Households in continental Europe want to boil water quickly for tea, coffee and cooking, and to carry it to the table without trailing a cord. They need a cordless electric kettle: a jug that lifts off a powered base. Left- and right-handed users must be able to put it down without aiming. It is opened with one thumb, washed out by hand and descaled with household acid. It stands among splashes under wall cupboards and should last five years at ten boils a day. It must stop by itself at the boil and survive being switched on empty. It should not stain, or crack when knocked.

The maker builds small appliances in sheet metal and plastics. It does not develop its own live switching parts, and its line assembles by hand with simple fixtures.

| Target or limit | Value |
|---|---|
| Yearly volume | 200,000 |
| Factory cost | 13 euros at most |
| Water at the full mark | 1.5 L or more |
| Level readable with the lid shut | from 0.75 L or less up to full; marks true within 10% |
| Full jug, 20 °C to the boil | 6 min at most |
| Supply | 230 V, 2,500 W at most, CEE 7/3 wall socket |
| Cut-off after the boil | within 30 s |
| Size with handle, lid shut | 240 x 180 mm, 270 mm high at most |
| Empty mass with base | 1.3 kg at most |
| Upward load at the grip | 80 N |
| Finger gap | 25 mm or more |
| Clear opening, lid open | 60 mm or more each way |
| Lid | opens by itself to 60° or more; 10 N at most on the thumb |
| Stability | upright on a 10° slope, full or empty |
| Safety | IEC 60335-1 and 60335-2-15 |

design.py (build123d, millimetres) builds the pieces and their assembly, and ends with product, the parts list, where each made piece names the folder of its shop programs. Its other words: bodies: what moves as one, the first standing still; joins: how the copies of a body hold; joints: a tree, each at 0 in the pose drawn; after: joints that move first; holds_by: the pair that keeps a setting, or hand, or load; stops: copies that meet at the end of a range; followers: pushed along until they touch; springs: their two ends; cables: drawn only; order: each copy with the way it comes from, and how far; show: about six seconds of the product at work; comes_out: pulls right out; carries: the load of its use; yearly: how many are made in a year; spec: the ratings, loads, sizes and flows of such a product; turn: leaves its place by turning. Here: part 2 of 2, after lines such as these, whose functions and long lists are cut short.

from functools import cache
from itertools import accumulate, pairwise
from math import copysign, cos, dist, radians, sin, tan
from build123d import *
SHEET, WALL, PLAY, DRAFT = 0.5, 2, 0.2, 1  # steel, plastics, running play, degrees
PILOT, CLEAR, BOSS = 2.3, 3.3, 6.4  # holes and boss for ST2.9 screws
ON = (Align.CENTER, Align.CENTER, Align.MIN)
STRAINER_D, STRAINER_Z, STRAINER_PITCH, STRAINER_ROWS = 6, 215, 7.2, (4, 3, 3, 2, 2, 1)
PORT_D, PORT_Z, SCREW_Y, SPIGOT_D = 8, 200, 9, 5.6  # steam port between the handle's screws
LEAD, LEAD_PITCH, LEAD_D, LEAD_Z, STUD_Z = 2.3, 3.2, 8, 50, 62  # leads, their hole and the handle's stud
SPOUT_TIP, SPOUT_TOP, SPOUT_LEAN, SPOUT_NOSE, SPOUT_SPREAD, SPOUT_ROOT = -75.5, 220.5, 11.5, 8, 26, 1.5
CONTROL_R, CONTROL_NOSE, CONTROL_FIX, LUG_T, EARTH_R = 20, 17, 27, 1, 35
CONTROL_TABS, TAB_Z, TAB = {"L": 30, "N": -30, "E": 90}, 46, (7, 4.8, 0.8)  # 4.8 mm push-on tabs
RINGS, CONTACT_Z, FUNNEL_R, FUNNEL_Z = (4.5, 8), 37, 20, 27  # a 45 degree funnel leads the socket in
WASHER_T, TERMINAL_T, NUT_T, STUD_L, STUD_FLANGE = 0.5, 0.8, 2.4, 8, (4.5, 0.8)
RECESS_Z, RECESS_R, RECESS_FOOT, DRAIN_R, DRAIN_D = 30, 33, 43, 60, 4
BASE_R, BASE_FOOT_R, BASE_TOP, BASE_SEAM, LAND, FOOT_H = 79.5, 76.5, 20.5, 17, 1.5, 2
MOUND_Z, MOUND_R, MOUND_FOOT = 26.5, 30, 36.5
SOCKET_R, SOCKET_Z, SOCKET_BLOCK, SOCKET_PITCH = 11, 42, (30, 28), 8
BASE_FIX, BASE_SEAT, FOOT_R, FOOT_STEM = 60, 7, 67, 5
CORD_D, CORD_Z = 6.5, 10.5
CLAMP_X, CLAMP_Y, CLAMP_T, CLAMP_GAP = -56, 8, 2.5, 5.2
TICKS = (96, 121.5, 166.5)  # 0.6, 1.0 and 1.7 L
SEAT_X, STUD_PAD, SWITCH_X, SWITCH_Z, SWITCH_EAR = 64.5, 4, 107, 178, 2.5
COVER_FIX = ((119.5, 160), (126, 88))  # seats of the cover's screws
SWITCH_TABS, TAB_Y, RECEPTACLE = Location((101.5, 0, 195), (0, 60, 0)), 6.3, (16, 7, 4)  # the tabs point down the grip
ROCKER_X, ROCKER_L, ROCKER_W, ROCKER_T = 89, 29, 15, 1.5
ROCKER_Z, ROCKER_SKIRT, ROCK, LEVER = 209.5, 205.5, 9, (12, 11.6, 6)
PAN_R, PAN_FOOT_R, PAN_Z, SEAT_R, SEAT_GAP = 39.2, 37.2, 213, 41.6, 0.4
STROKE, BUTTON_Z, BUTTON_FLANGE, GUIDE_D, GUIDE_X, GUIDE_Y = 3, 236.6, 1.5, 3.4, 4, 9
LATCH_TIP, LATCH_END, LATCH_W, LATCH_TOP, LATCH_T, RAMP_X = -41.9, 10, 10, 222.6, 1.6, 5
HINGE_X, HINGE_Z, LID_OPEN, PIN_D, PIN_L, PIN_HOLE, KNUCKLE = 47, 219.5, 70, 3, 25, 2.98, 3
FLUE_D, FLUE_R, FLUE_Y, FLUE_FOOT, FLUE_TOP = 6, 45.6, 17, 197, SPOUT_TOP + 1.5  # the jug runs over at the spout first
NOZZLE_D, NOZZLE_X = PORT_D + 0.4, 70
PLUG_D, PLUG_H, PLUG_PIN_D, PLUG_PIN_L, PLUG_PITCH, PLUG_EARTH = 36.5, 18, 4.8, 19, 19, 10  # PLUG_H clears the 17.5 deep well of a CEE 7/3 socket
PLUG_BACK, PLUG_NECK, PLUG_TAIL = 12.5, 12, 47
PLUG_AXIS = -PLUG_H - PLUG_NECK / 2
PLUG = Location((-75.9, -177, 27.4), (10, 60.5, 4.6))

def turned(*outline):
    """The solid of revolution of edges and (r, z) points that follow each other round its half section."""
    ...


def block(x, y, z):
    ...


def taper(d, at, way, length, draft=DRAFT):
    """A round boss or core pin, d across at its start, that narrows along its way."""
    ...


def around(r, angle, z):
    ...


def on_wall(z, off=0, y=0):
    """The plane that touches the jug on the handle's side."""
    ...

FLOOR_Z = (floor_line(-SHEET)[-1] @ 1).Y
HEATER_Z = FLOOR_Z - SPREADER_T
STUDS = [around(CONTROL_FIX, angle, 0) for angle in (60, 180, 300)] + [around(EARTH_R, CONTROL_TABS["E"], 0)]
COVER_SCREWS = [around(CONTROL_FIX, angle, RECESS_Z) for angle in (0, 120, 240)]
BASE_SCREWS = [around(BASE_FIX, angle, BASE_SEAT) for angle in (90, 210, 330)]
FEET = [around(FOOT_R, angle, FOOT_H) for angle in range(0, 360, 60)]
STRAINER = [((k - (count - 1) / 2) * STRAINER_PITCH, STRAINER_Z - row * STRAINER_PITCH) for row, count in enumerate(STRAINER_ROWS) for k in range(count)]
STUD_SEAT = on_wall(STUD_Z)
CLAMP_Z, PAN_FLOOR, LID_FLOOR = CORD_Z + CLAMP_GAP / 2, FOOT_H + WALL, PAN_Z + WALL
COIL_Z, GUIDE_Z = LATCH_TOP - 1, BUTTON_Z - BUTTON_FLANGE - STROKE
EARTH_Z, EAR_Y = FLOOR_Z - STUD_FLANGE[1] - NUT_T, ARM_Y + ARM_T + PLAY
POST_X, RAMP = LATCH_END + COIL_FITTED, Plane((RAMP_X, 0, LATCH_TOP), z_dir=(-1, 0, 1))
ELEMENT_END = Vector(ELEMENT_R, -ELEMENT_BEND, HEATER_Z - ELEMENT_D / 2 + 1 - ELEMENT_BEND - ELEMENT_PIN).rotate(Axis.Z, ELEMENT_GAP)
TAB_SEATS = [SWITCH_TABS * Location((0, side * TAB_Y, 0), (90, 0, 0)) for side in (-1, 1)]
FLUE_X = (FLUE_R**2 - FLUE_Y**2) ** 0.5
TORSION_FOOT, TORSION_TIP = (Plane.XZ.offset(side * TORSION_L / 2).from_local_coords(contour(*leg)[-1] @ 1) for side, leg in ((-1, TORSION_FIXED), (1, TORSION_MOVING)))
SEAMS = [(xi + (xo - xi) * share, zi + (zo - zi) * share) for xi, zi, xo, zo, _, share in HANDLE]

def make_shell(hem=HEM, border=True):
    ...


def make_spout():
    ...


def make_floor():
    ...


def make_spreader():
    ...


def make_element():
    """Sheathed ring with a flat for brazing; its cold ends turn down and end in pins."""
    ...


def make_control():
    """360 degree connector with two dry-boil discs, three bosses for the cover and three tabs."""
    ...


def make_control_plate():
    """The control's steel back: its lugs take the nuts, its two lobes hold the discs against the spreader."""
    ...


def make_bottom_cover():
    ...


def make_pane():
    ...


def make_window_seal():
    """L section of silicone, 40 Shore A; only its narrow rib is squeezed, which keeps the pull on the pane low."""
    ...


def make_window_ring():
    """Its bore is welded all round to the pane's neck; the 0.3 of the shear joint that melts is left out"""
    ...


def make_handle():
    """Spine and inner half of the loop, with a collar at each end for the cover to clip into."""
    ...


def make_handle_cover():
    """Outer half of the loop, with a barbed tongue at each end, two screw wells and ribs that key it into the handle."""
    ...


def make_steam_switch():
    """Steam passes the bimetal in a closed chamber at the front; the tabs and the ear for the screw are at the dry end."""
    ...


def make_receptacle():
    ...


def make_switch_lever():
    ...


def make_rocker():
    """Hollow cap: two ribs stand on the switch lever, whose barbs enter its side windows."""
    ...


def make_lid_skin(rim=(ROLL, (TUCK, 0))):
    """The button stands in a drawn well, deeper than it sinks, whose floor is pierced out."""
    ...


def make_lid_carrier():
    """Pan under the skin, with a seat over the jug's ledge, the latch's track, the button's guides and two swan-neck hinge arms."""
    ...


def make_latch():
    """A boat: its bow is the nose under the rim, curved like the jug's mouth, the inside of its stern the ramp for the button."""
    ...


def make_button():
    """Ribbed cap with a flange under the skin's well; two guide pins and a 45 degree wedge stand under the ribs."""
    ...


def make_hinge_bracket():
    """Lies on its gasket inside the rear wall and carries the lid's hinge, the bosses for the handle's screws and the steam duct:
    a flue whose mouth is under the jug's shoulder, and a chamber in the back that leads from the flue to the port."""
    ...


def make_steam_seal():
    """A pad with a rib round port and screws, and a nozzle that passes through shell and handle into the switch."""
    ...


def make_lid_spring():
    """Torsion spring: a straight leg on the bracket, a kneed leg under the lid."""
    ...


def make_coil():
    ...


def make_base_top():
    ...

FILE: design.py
def make_base_pan():
    with BuildPart() as pan:
        with BuildSketch(Plane.XZ) as section:
            Polygon((0, FOOT_H), (BASE_FOOT_R, FOOT_H), (BASE_R - 0.05, BASE_SEAM - LAND), (BASE_R, BASE_SEAM), (BASE_R - WALL, BASE_SEAM), (BASE_FOOT_R - 1.6, PAN_FLOOR), (0, PAN_FLOOR), align=None)
            fillet(section.vertices().group_by(Axis.Y)[0].sort_by(Axis.X)[-1], 4)
            fillet(section.vertices().filter_by_position(Axis.Y, PAN_FLOOR, PAN_FLOOR).sort_by(Axis.X)[-1], 2)
        revolve()
        with BuildSketch(Plane.XY.offset(PAN_FLOOR)):
            Rectangle(*(size + 2 * PLAY + 2.4 for size in SOCKET_BLOCK))
            Rectangle(*(size + 2 * PLAY for size in SOCKET_BLOCK), mode=Mode.SUBTRACT)
        extrude(amount=3, taper=DRAFT)
        with BuildSketch(Plane.XY.offset(PAN_FLOOR)):
            with Locations((CLAMP_X, 0)):
                Rectangle(1.5, 2 * CLAMP_Y)
        extrude(amount=CLAMP_Z - CLAMP_GAP - PAN_FLOOR, taper=DRAFT)
        for side in (-1, 1):
            add(taper(BOSS, (CLAMP_X, side * CLAMP_Y, CLAMP_Z), (0, 0, -1), CLAMP_Z - PAN_FLOOR, -DRAFT))
            add(taper(PILOT + 0.1, (CLAMP_X, side * CLAMP_Y, CLAMP_Z), (0, 0, -1), CLAMP_Z - PAN_FLOOR, 0.6), mode=Mode.SUBTRACT)
        for at in BASE_SCREWS:
            add(taper(BOSS + 3.4, at + (0, 0, WALL), (0, 0, -1), BASE_SEAT - FOOT_H, -2))
            add(taper(BOSS, at, (0, 0, -1), BASE_SEAT, -2), mode=Mode.SUBTRACT)
        with Locations(*BASE_SCREWS):
            Hole(CLEAR / 2)
        with Locations(*FEET):
            Hole(FOOT_STEM / 2)
        with PolarLocations(MOUND_R, 3):
            Hole(DRAIN_D / 2)  # drains for spilt water
        with BuildSketch(Plane.YZ.offset(-BASE_R - 1)):
            with Locations((0, CORD_Z)):
                Circle(CORD_D / 2 + PLAY)
                Trapezoid(CORD_D + 2 * PLAY, 8, 93, align=(Align.CENTER, Align.MIN))
        extrude(amount=8, mode=Mode.SUBTRACT)
    return pan.part


def make_cord_clamp():
    with BuildPart() as clamp:
        with BuildSketch():
            SlotCenterToCenter(2 * CLAMP_Y, BOSS + 1, rotation=90)
        extrude(amount=CLAMP_T, taper=2)
        with Locations((0, -CLAMP_Y), (0, CLAMP_Y)):
            Hole(CLEAR / 2)
    return clamp.part


def make_socket():
    with BuildPart() as socket:
        with Locations((0, 0, PAN_FLOOR)):
            Box(*SOCKET_BLOCK, MOUND_Z - WALL - PAN_FLOOR, align=ON)
            Cylinder(SOCKET_R, SOCKET_Z - PAN_FLOOR, align=ON)
        chamfer(socket.edges().sort_by(Axis.Z)[-1], 1.5)
        with BuildSketch(Plane.XY.offset(CONTACT_Z - 1)):
            for r in reversed(RINGS):
                Circle(r + 0.8)
                Circle(r - 0.8, mode=Mode.SUBTRACT)
            Circle(1.6)
        extrude(amount=SOCKET_Z, mode=Mode.SUBTRACT)
        with Locations((-SOCKET_BLOCK[0] / 2 - TAB[0] / 2 + 1, 0, CORD_Z)):
            with GridLocations(0, SOCKET_PITCH, 1, 3):
                Box(*TAB)
    return socket.part


def make_foot():
    r = FOOT_STEM / 2
    return turned((0, -FOOT_H), (4.5, -FOOT_H), (5, 0), (r, 0), (r, WALL), (r + 0.7, WALL), (r - 0.7, WALL + 2.5), (0, WALL + 2.5))


def make_grommet():
    """Its waist is squeezed in the shell's hole, and it grips each lead in a hole of its own."""
    r, lip = LEAD_D / 2 + 0.4, LEAD_D / 2 + 1.5
    with BuildPart() as grommet:
        add(turned((0, 1.5), (lip, 1.5), (lip, 0), (r, 0), (r, -SHEET), (lip, -SHEET), (r, -2), (0, -2)))
        with GridLocations(LEAD_PITCH, 0, 2, 1):
            Hole(LEAD / 2 - 0.1)
    return grommet.part


def make_plug():
    """Angled plug: the round face lies on z = 0, and the cord leaves along y through a ribbed sleeve."""
    r = PLUG_D / 2
    with BuildPart() as plug:
        with BuildSketch():
            Circle(r)
            Rectangle(PLUG_D - 3.5, PLUG_D, mode=Mode.INTERSECT)
            Rectangle(PLUG_D + 1, 3.5)
            with GridLocations(0, PLUG_D, 1, 2):
                Rectangle(5, 5, mode=Mode.SUBTRACT)
        extrude(amount=-PLUG_H)
        with BuildSketch(Plane.XY.offset(-PLUG_H)):
            with Locations((0, 3)):
                RectangleRounded(PLUG_D + 2, 20, 2)
        extrude(amount=-2.5)
        with BuildSketch(Plane.XY.offset(-PLUG_H)):
            with Locations((0, 3)):
                Circle(r - 4)
        extrude(amount=-PLUG_BACK, taper=15)
        fillet(plug.edges().group_by(Axis.Z)[0], 3)
        for y, wide, high in ((10, 20, PLUG_NECK), (PLUG_TAIL - 19, 17, PLUG_NECK - 0.5)):
            with BuildSketch(Plane.XZ.offset(-y)):
                with Locations((0, PLUG_AXIS)):
                    RectangleRounded(wide, high, 3)
        loft()
        add(taper(10, (0, PLUG_TAIL - 20, PLUG_AXIS), (0, 1, 0), 20, 3))
        for k in range(5):
            with BuildSketch(Plane.XZ.offset(17.2 - PLUG_TAIL - 3.8 * k)):
                with Locations((0, PLUG_AXIS)):
                    RectangleRounded(16.5 - k * 0.8, PLUG_NECK - k * 0.3, 4.5)
            extrude(amount=-2)
        add(block((-6, 6), (PLUG_TAIL - 20, PLUG_TAIL - 1), (PLUG_AXIS - 1, PLUG_AXIS + 1)))
        with GridLocations(PLUG_PITCH, 0, 2, 1):
            Cylinder(PLUG_PIN_D / 2 + 1.3, 1)
            Hole(PLUG_PIN_D / 2, 8)
        with Locations((0, -PLUG_EARTH)):
            with GridLocations(9.4, 0, 2, 1):
                Box(1.4, 10, 1.6)  # ridges beside the earth socket
        add(make_plug_earth(), mode=Mode.SUBTRACT)
        with Locations((0, -PLUG_EARTH)):
            Hole(2.6, 15)
    return plug.part


def make_plug_pin():
    with BuildPart() as pin:
        with Locations((0, 0, -8)):
            Cylinder(PLUG_PIN_D / 2, PLUG_PIN_L + 8, align=ON)
        fillet(pin.edges().sort_by(Axis.Z)[-1], 2.2)
    return pin.part


def make_plug_earth():
    """The earth socket's plate and both side strips, bridged inside the plug."""
    y = PLUG_D / 2 - 2.3
    with BuildPart() as earth:
        Box(4, 2 * y, PLUG_H - 1, align=(Align.CENTER, Align.CENTER, Align.MAX))
        add(block((-3, 3), (0.8 - y, y - 0.8), (2 - PLUG_H, -0.6)), mode=Mode.SUBTRACT)
        add(block((-3, 3), (0, y - 2.5), (-1, 1)), mode=Mode.SUBTRACT)
        add(block((-3, 3), (5 - PLUG_EARTH, 0), (-1, 1)), mode=Mode.SUBTRACT)
        with Locations((0, -PLUG_EARTH, -0.15)):
            Box(8, 10, 0.9)
            Hole(2.6, 1)
    return earth.part


def make_screw(length, d=2.9):
    with BuildPart() as screw:
        add(turned((0, -length), (0.3, -length), (d / 2, 0.8 * d - length), (d / 2, 0), (2.75, 0), (2.75, 1.4), (1.8, 2.4), (0, 2.4)))
        with Locations((0, 0, 2.4)):
            Box(3, 0.7, 3, mode=Mode.SUBTRACT)
            Box(0.7, 3, 3, mode=Mode.SUBTRACT)
    return screw.part


def make_stud():
    r, high = STUD_FLANGE[0] / 2, STUD_FLANGE[1]
    return turned((0, 0), (r, 0), (r, high), (1.5, high), (1.5, STUD_L), (0, STUD_L))


def make_spacer():
    """Stands on the stud's flange inside the handle's pad, so that the nut tightens on steel."""
    r, low = STUD_FLANGE[0] / 2, STUD_FLANGE[1]
    return turned((1.6, low), (r, low), (r, STUD_PAD), (1.6, STUD_PAD))


def make_nut():
    with BuildPart() as nut:
        with BuildSketch():
            RegularPolygon(2.75, 6, major_radius=False)
            Circle(1.5, mode=Mode.SUBTRACT)
        extrude(amount=NUT_T)
    return nut.part


def make_washer(d=7):
    return turned((1.6, 0), (d / 2, 0), (d / 2, WASHER_T), (1.6, WASHER_T))


def make_terminal():
    with BuildPart() as terminal:
        Cylinder(3.5, TERMINAL_T, align=ON)
        add(block((0, 10), (-1.8, 1.8), (0, TERMINAL_T)))
        add(block((6, 11), (-1.8, 1.8), (0, 3.2)))
        Hole(1.6)
    return terminal.part


def make_pin():
    # The knurl that bites the last ear is drawn plain
    with BuildPart() as pin:
        Cylinder(PIN_D / 2, PIN_L, align=ON)
        chamfer(pin.edges().filter_by(GeomType.CIRCLE), 0.2)
    return pin.part


if __name__ == "__main__":
    stud, washer, nut, screw, foot, plug_pin = make_stud(), make_washer(), make_nut(), make_screw(9.5), make_foot(), make_plug_pin()
    long_screw, receptacle = make_screw(13), make_receptacle()
    DOWN, BACK = Rot(180, 0, 0), Rot(0, 90, 0)
    earth = Pos(STUDS[3] + (0, 0, EARTH_Z)) * DOWN
    seats = [Pos(at + (0, 0, HEATER_Z - LUG_T)) * DOWN for at in STUDS[:3]] + [STUD_SEAT.offset(STUD_PAD).location]

    assembly = Compound(children=[
        Location() * make_base_pan(),  # Base pan-1
        Location() * make_base_top(),  # Base top-1
        Location() * make_socket(),  # Socket-1
        Pos(CLAMP_X, 0, CLAMP_Z) * make_cord_clamp(),  # Cord clamp-1
        *[Pos(at) * foot for at in FEET],  # Foot
        *[Pos(CLAMP_X, y, CLAMP_Z + CLAMP_T) * screw for y in (-CLAMP_Y, CLAMP_Y)],  # Screw
        *[Pos(at) * DOWN * screw for at in BASE_SCREWS + COVER_SCREWS],  # Screw
        Pos(SWITCH_X + SWITCH_EAR, 0, SWITCH_Z) * BACK * screw,  # Screw
        PLUG * make_plug(),  # Plug-1
        *[PLUG * Pos(side * PLUG_PITCH / 2, 0, 0) * plug_pin for side in (-1, 1)],  # Plug pin
        PLUG * make_plug_earth(),  # Plug earth-1
        Location() * make_shell(),  # Shell-1
        Location() * make_spout(),  # Spout-1
        Location() * make_floor(),  # Floor-1
        Pos(0, 0, HEATER_Z) * make_spreader(),  # Heat spreader-1
        Location() * make_element(),  # Element-1
        Location() * make_control(),  # Control-1
        Location() * make_control_plate(),  # Control plate-1
        *[Pos(at + (0, 0, FLOOR_Z)) * DOWN * stud for at in STUDS],  # Stud
        STUD_SEAT.location * stud,  # Stud
        *[seat * washer for seat in seats],  # Lock washer
        *[seat * Pos(0, 0, WASHER_T) * nut for seat in seats],  # Nut
        *[earth * Pos(0, 0, z) * nut for z in (-NUT_T, TERMINAL_T + WASHER_T)],  # Nut
        earth * make_terminal(),  # Earth terminal-1
        earth * Pos(0, 0, TERMINAL_T) * make_washer(6),  # Toothed washer-1
        STUD_SEAT.location * make_spacer(),  # Spacer-1
        on_wall(LEAD_Z).location * make_grommet(),  # Grommet-1
        Location() * make_bottom_cover(),  # Bottom cover-1
        Location() * make_pane(),  # Window pane-1
        Location() * make_window_seal(),  # Window seal-1
        Location() * make_window_ring(),  # Window ring-1
        Location() * make_handle(),  # Handle-1
        Location() * make_handle_cover(),  # Handle cover-1
        *[Pos(SEAT_X, y, PORT_Z) * BACK * long_screw for y in (-SCREW_Y, SCREW_Y)],  # Handle screw
        *[Pos(x, 0, z) * BACK * long_screw for x, z in COVER_FIX],  # Handle screw
        Location() * make_steam_switch(),  # Steam switch-1
        Pos(ROCKER_X, 0, ROCKER_Z) * make_switch_lever(),  # Switch lever-1
        *[seat * receptacle for seat in TAB_SEATS],  # Receptacle
        Location() * make_rocker(),  # Rocker-1
        Location() * make_hinge_bracket(),  # Hinge bracket-1
        Location() * make_steam_seal(),  # Steam seal-1
        Location((HINGE_X, PIN_L / 2, HINGE_Z), (90, 0, 0)) * make_pin(),  # Hinge pin-1
        Location() * make_lid_spring(),  # Lid spring-1
        Location() * make_lid_carrier(),  # Lid carrier-1
        Location() * make_lid_skin(),  # Lid skin-1
        Location() * make_button(),  # Lid button-1
        Location() * make_latch(),  # Latch-1
        Pos(LATCH_END, 0, COIL_Z) * BACK * make_coil(),  # Latch spring-1
    ])

BLACK, STEEL = "#1d1b1b plastic", "brushed stainless steel"
SWITCH, CORDSET = "kettle steam switch 13 A 250 V, bimetal thermostat with over-centre lever", "mains cord H05VV-F 3G0.75 with moulded earthed plug CEE 7/7 16 A 250 V"
CONTROL = "kettle connector 13 A 250 V with dry-boil thermostat and thermal fuse"
BROWN, BLUE, EARTH = "brown silicone rubber", "blue silicone rubber", "green silicone rubber"  # earth is green and yellow
A2 = {"material": "stainless steel 304", "finish": "stainless steel"}
HINGE, ALONG_Y, UP, BELOW = [HINGE_X, 0, HINGE_Z], [0, 1, 0], [0, 0, 1], [0, 0, -1]
CORD_END, SOCKET_TAB = CLAMP_X + 8, 1 - SOCKET_BLOCK[0] / 2 - TAB[0]
EARTH_LOOP = [(CORD_END + 4, 1, CORD_Z + 2.5), (CORD_END + 9, 9, CORD_Z + 5), (SOCKET_TAB - 10, 11, CORD_Z + 5), (SOCKET_TAB - 5, 3, CORD_Z + 2)]  # if the cord slips, earth comes taut last
CORD_RUN = [(-104, -88, 20), (-106, -59, 11), (-101, -37, 4.5), (-91, -19, 3.3), (-83, -4, 3.3), (-73, 42, 3.3), (-43, 73, 3.3), (0, 85, 3.3), (43, 73, 3.3),
            (72, 41, 3.3), (80.8, 8, 3.3), (81.7, -12, 3.3), (86, -34, 3.3), (82, -59, 3.3), (66, -87, 3.3), (38, -107, 3.3), (3, -113, 3.3), (-33, -106, 3.3), (-65, -87, 4),
            (-90, -55, 8), (-99, -30, 11.5), (-97, -8, 11.5)]


def made(name, material, finish, **more):
    return {name: {"folder": name.lower().replace(" ", "_"), "material": material, "finish": finish, **more}}


def cable(body, d, finish, points):
    """A cable through points; it heads from each one's neighbour before to its neighbour after."""
    points = [Vector(point) for point in points]
    ways = [(points[min(k + 1, len(points) - 1)] - points[max(k - 1, 0)]).normalized() for k in range(len(points))]
    return {"d": d, "finish": finish, "through": [[body, list(point), list(way)] for point, way in zip(points, ways)]}


def tab(core, beyond=0):
    return around(CONTROL_R + TAB[0] - 1 + beyond, CONTROL_TABS[core], TAB_Z)


def up_the_handle(side):
    """A lead's way from a drip loop over the cover's drain, through the grommet and the handle, to its receptacle on the steam switch."""
    y, seat = side * LEAD_PITCH / 2, TAB_SEATS[side > 0]
    return [(DRAIN_R, 4 * y, LEAD_Z - 17), (67, y, LEAD_Z - 8), (73, y, LEAD_Z - 0.5), (82, y, LEAD_Z + 0.5), *[(x, side * TAB_Y, z) for x, z in SEAMS[-2:6:-1]],
            *[(seat * Pos(RECEPTACLE[0] + beyond, 0, 0)).position for beyond in (7, 0)]]


def put(what, way, travel=40):
    return {"put": [what] if isinstance(what, str) else what, "from": way, "travel": travel}


def copies(name, *numbers):
    return [f"{name}-{n}" for n in numbers]


product = {
    "name": "Cordless stainless steel kettle 1.7 L",
    "yearly": 200000,
    "pieces": {
        **made("Shell", "stainless steel 304", STEEL), **made("Spout", "stainless steel 304", STEEL), **made("Floor", "stainless steel 304", STEEL),
        **made("Heat spreader", "aluminium 3003-H14", "aluminium"), **made("Lid skin", "stainless steel 304", STEEL, set=True),
        **made("Window pane", "PP", "clear"), **made("Window seal", "silicone", "#a9adb0 rubber"), **made("Window ring", "PP", BLACK),
        **made("Handle", "PP V0", BLACK), **made("Handle cover", "PP V0", BLACK), **made("Rocker", "PP V0", BLACK), **made("Bottom cover", "PP V0", BLACK),
        **made("Lid carrier", "PP", BLACK), **made("Lid button", "PP", BLACK), **made("Latch", "acetal (POM)", BLACK),
        **made("Hinge bracket", "PP-GF30", BLACK), **made("Steam seal", "silicone", "#a9adb0 rubber"),
        **made("Lid spring", "stainless spring steel 301", "stainless steel"), **made("Latch spring", "stainless steel 304", "stainless steel"),
        **made("Base top", "PP V0", BLACK), **made("Base pan", "PP V0", BLACK), **made("Cord clamp", "PA6 V0", "white plastic"),
        "Element": {"bought": "tubular heating element 230 V 2200 W, 8 mm ring", "material": "aluminium", "finish": "aluminium", "grams": 45},
        "Control": {"bought": CONTROL, "material": "PA6-GF30 V0", "finish": BLACK, "grams": 30},
        "Control plate": {"bought": CONTROL, "material": "steel DC01", "finish": "zinc steel", "grams": 18},
        "Socket": {"bought": "360 degree kettle base socket 13 A 250 V, shuttered", "material": "PA6-GF30 V0", "finish": BLACK, "grams": 25},
        "Steam switch": {"bought": SWITCH, "material": "PA6-GF30 V0", "finish": BLACK, "grams": 11},
        "Switch lever": {"bought": SWITCH, "material": "PA6-GF30 V0", "finish": "white plastic", "grams": 1},
        "Plug": {"bought": CORDSET, "material": "PVC", "finish": BLACK, "grams": 40},
        "Plug pin": {"bought": CORDSET, "material": "brass", "finish": "nickel", "grams": 4},
        "Plug earth": {"bought": CORDSET, "material": "brass", "finish": "nickel", "grams": 3},
        "Stud": {"bought": "weld stud ISO 13918 PT M3x8 A2", "grams": 0.5, **A2,
                 "threads": [{"male": True, "d": 3, "pitch": 0.5, "from": [0, 0, STUD_FLANGE[1]], "to": [0, 0, STUD_L]}]},
        "Earth terminal": {"bought": "crimp ring terminal M3", "material": "brass", "finish": "tin", "grams": 0.7},
        "Receptacle": {"bought": "push-on receptacle 4.8 x 0.8 in an insulating sleeve", "material": "brass", "finish": "white plastic", "grams": 0.8},
        "Grommet": {"bought": "silicone sealing grommet for an 8 mm hole and two 2.3 mm leads", "material": "silicone", "finish": "black rubber", "grams": 0.4},
        "Foot": {"bought": "push-in rubber foot 10 x 2", "material": "rubber", "finish": "black rubber", "grams": 0.3},
        "Screw": {"bought": "TAPPING 2.9x9.5", **A2}, "Handle screw": {"bought": "TAPPING 2.9x13", **A2},
        "Nut": {"bought": "ISO4032 M3", **A2}, "Lock washer": {"bought": "DIN137 M3", **A2},
        "Toothed washer": {"bought": "serrated lock washer DIN 6798 A M3 A2", "grams": 0.05, **A2},  # its teeth are left out
        "Spacer": {"bought": "spacer sleeve 3.2 x 4.5 x 3.2 A2", "grams": 0.2, **A2},
        "Hinge pin": {"bought": "hinge pin 3x25 A2, one end knurled to 3.15", "grams": 1.4, **A2},
    },
    "bodies": {
        "base": ["Base pan-1"],
        "jug": ["Shell-1", "Spout-1", "Floor-1", "Heat spreader-1", "Element-1", "Control-1", "Earth terminal-1", "Grommet-1", "Bottom cover-1", "Window pane-1",
                "Window seal-1", "Window ring-1", "Handle-1", "Handle cover-1", "Steam switch-1", "Hinge bracket-1", "Hinge pin-1", "Lid spring-1",
                "Steam seal-1", "Control plate-1", "Toothed washer-1", "Spacer-1", *copies("Receptacle", 1, 2), *copies("Screw", 6, 7, 8, 9), *copies("Handle screw", 1, 2, 3, 4),
                *copies("Stud", 1, 2, 3, 4, 5), *copies("Lock washer", 1, 2, 3, 4), *copies("Nut", 1, 2, 3, 4, 5, 6)],
        "lid": ["Lid carrier-1", "Lid skin-1", "Latch spring-1"], "button": ["Lid button-1"], "latch": ["Latch-1"], "rocker": ["Rocker-1", "Switch lever-1"],
    },
    "joins": [
        ["Spout-1", "Shell-1", "weld"], ["Floor-1", "Shell-1", "weld"],  # laser seams, watertight
        ["Heat spreader-1", "Floor-1", "braze"], ["Element-1", "Heat spreader-1", "braze"],  # AlSi12 filler and flux, under nitrogen
        *[[stud, "Floor-1", "weld"] for stud in copies("Stud", 1, 2, 3, 4)], ["Stud-5", "Shell-1", "weld"],  # capacitor discharge
        ["Window ring-1", "Window pane-1", "weld"],  # ultrasonic, run down to the seal's height
        *[[receptacle, "Steam switch-1", "press"] for receptacle in copies("Receptacle", 1, 2)],
        ["Handle cover-1", "Handle-1", "snap"], ["Rocker-1", "Switch lever-1", "snap"],
        ["Lid skin-1", "Lid carrier-1", "crimp"], ["Hinge pin-1", "Hinge bracket-1", "press"],
        ["Grommet-1", "Shell-1", "snap"], *[[foot, "Base pan-1", "snap"] for foot in copies("Foot", 1, 2, 3, 4, 5, 6)],  # rubber lips, buttoned through their holes
    ],
    "joints": [
        {"name": "dock", "type": "turn-slide", "on": "base", "moves": "jug", "at": [0, 0, SOCKET_Z], "axis": UP, "range": {"slide": [0, 60], "turn": [-180, 180]}, "comes_out": True},
        # The knuckles are packed with food-grade damping grease, which slows the sprung lid before its stop
        {"name": "lid", "type": "hinge", "on": "jug", "moves": "lid", "at": HINGE, "axis": ALONG_Y, "range": [0, LID_OPEN], "after": {"button": STROKE}},  # it shuts without the button
        {"name": "button", "type": "slide", "on": "lid", "moves": "button", "at": [0, 0, GUIDE_Z], "axis": [0, 0, -1], "range": [0, STROKE]},
        {"name": "latch", "type": "slide", "on": "lid", "moves": "latch", "at": [-PAN_FOOT_R, 0, COIL_Z], "axis": [1, 0, 0], "range": [0, STROKE]},
        {"name": "rocker", "type": "hinge", "on": "jug", "moves": "rocker", "at": [ROCKER_X, 0, ROCKER_Z], "axis": [0, -1, 0], "range": [0, ROCK],
         "holds_by": ["Switch lever-1", "Steam switch-1"]},
    ],
    "followers": [{"joint": "latch", "between": ["Latch-1", "Lid button-1"], "toward": -1}],
    "stops": [
        {"joint": "lid", "at": LID_OPEN, "between": ["Lid carrier-1", "Shell-1"]},
        {"joint": "button", "at": 0, "between": ["Lid button-1", "Lid skin-1"]}, {"joint": "button", "at": STROKE, "between": ["Lid button-1", "Lid carrier-1"]},
        *[{"joint": "rocker", "at": at, "between": ["Switch lever-1", "Steam switch-1"]} for at in (0, ROCK)],
    ],
    "springs": [
        {"copy": "Latch spring-1", "from": ["latch", [LATCH_END, 0, COIL_Z]], "to": ["lid", [POST_X, 0, COIL_Z]]},
        {"copy": "Lid spring-1", "from": ["jug", TORSION_FOOT], "to": ["lid", TORSION_TIP]},
    ],
    "order": [
        {"group": "heater", "steps": [{"put": ["Floor-1"]}, put(copies("Stud", 1, 2, 3, 4), BELOW), put("Heat spreader-1", BELOW), put("Element-1", BELOW)]},
        {"group": "lid", "steps": [
            {"put": ["Lid carrier-1"]}, {"put": ["Latch-1"], "path": [[6.5, 0, 0], [0, 0, 30]]}, put("Latch spring-1", UP), put("Lid button-1", UP), put("Lid skin-1", UP),  # the spring is squeezed onto its peg first
            put("Lid spring-1", [1, 0, -1]), put("Hinge bracket-1", [1, 0, -1]), put("Hinge pin-1", [0, -1, 0])]},  # pinned with the spring slack, then wound up
        {"group": "jug", "steps": [
            {"put": ["Shell-1"]}, put("Spout-1", [-1, 0, 0]), put("@heater", BELOW, 60), put("Stud-5", STUD_SEAT.z_dir), put("Grommet-1", [1, 0, 0]),
            put("Window seal-1", [0, -1, 0]), put("Window pane-1", [0, -1, 0]), {"put": ["Window ring-1"], "path": [[0, 65, 0], [0, 0, 170]]},
            {"put": ["Steam seal-1"], "path": [[-50, 0, 0], [0, 0, 60]]},
            {"put": ["@lid"], "path": [[-28, 0, 0], [0, 0, 60]]},  # the bracket's way; the lid stands half open meanwhile
            put("Handle-1", [1, 0, 0]), put(copies("Handle screw", 1, 2), [1, 0, 0], 70), *[put(copy, STUD_SEAT.z_dir) for copy in ("Spacer-1", "Lock washer-4", "Nut-4")],
            *[put(copy, BELOW) for copy in ("Nut-5", "Earth terminal-1", "Toothed washer-1", "Nut-6")],
            put(["Control-1", "Control plate-1"], BELOW, 50), put(copies("Lock washer", 1, 2, 3), BELOW), put(copies("Nut", 1, 2, 3), BELOW),
            put(["Steam switch-1", "Switch lever-1"], [1, 0, 0], 70), put("Screw-9", [1, 0, 0]), put(copies("Receptacle", 1, 2), SWITCH_TABS.x_axis.direction, 10),
            put("Handle cover-1", [1, 0, 0], 90), put(copies("Handle screw", 3, 4), [1, 0, 0]), put("Rocker-1", UP),
            put("Bottom cover-1", BELOW), put(copies("Screw", 6, 7, 8), BELOW)]},
        {"put": ["Base pan-1"]}, put("Socket-1", UP), put(["Plug-1", "Plug pin-1", "Plug pin-2", "Plug earth-1"], UP), put("Cord clamp-1", UP), put(copies("Screw", 1, 2), UP),
        put("Base top-1", UP), put(copies("Screw", 3, 4, 5), BELOW), put(copies("Foot", 1, 2, 3, 4, 5, 6), BELOW), put("@jug", UP, 60),
    ],
    "cables": [  # the receptacles on control and socket and the welds on the element's pins are left out
        cable("base", CORD_D, "black plastic", [(PLUG * Pos(0, y, PLUG_AXIS)).position for y in (PLUG_TAIL - 1, PLUG_TAIL + 8)] + CORD_RUN + [(x, 0, CORD_Z) for x in (-BASE_R - 4, -BASE_R + 6, CLAMP_X, CORD_END)]),
        *[cable("base", LEAD, colour, [(CORD_END, k * 1.5, CORD_Z), (CORD_END + 6, k * 2.5, CORD_Z), (SOCKET_TAB - 6, k * SOCKET_PITCH, CORD_Z), (SOCKET_TAB, k * SOCKET_PITCH, CORD_Z)])
          for k, colour in ((1, "brown plastic"), (-1, "blue plastic"))],
        cable("base", LEAD, "green plastic", [(CORD_END, 0, CORD_Z), *EARTH_LOOP, (SOCKET_TAB, 0, CORD_Z)]),
        cable("jug", LEAD, BROWN, [tab("L"), tab("L", 8), (46, 8, LEAD_Z - 10), *up_the_handle(-1)]),
        cable("jug", LEAD, BROWN, [ELEMENT_END, ELEMENT_END + (5, -1, -4), *up_the_handle(1)]),
        cable("jug", LEAD, BLUE, [Vector(x, -y, z) for x, y, z in (ELEMENT_END, ELEMENT_END + (-4, 0, -3))] + [tab("N", 6), tab("N")]),
        cable("jug", LEAD, EARTH, [tab("E"), tab("E", 6), STUDS[3] + (10, 2, TAB_Z), STUDS[3] + (17, -2, EARTH_Z - 7), STUDS[3] + (11, 0, EARTH_Z - 1.8)]),
    ],
    "show": [
        {"move": {"button": STROKE}, "seconds": 0.4}, {"move": {"lid": LID_OPEN}, "seconds": 0.8}, {"move": {"lid": 0}, "seconds": 1}, {"move": {"button": 0}, "seconds": 0.3},
        {"move": {"rocker": ROCK}, "seconds": 0.4}, {"move": {"rocker": ROCK}, "seconds": 0.8}, {"move": {"rocker": 0}, "seconds": 0.2},
        {"move": {"dock.slide": 50}, "seconds": 1}, {"move": {"dock.turn": -40}, "seconds": 0.6}, {"move": {"dock.slide": 0}, "seconds": 0.8},
    ],
    "carries": [{"on": ["Floor-1"], "newtons": 17}],
    "spec": {
        "volts": 230, "watts": 2200, "hot": {"Element-1": 160}, "grams": 1100,
        "loads": [{"on": "Handle-1", "newtons": 80, "way": UP, "at": [SEAMS[8][0] - 8, 0, SEAMS[8][1]]}],
        "flows": [{"of": "water", "bar": 0.02, "in": [0, 0, TICKS[1]], "out": [SPOUT_TIP + 10, 0, STRAINER[-4][1]], "bore": STRAINER_D - 2},
                  {"of": "steam", "bar": 0.0001, "in": [FLUE_X, FLUE_Y, FLUE_TOP - 2], "out": [NOZZLE_X - 2, 0, PORT_Z], "bore": 3}],
    },
}
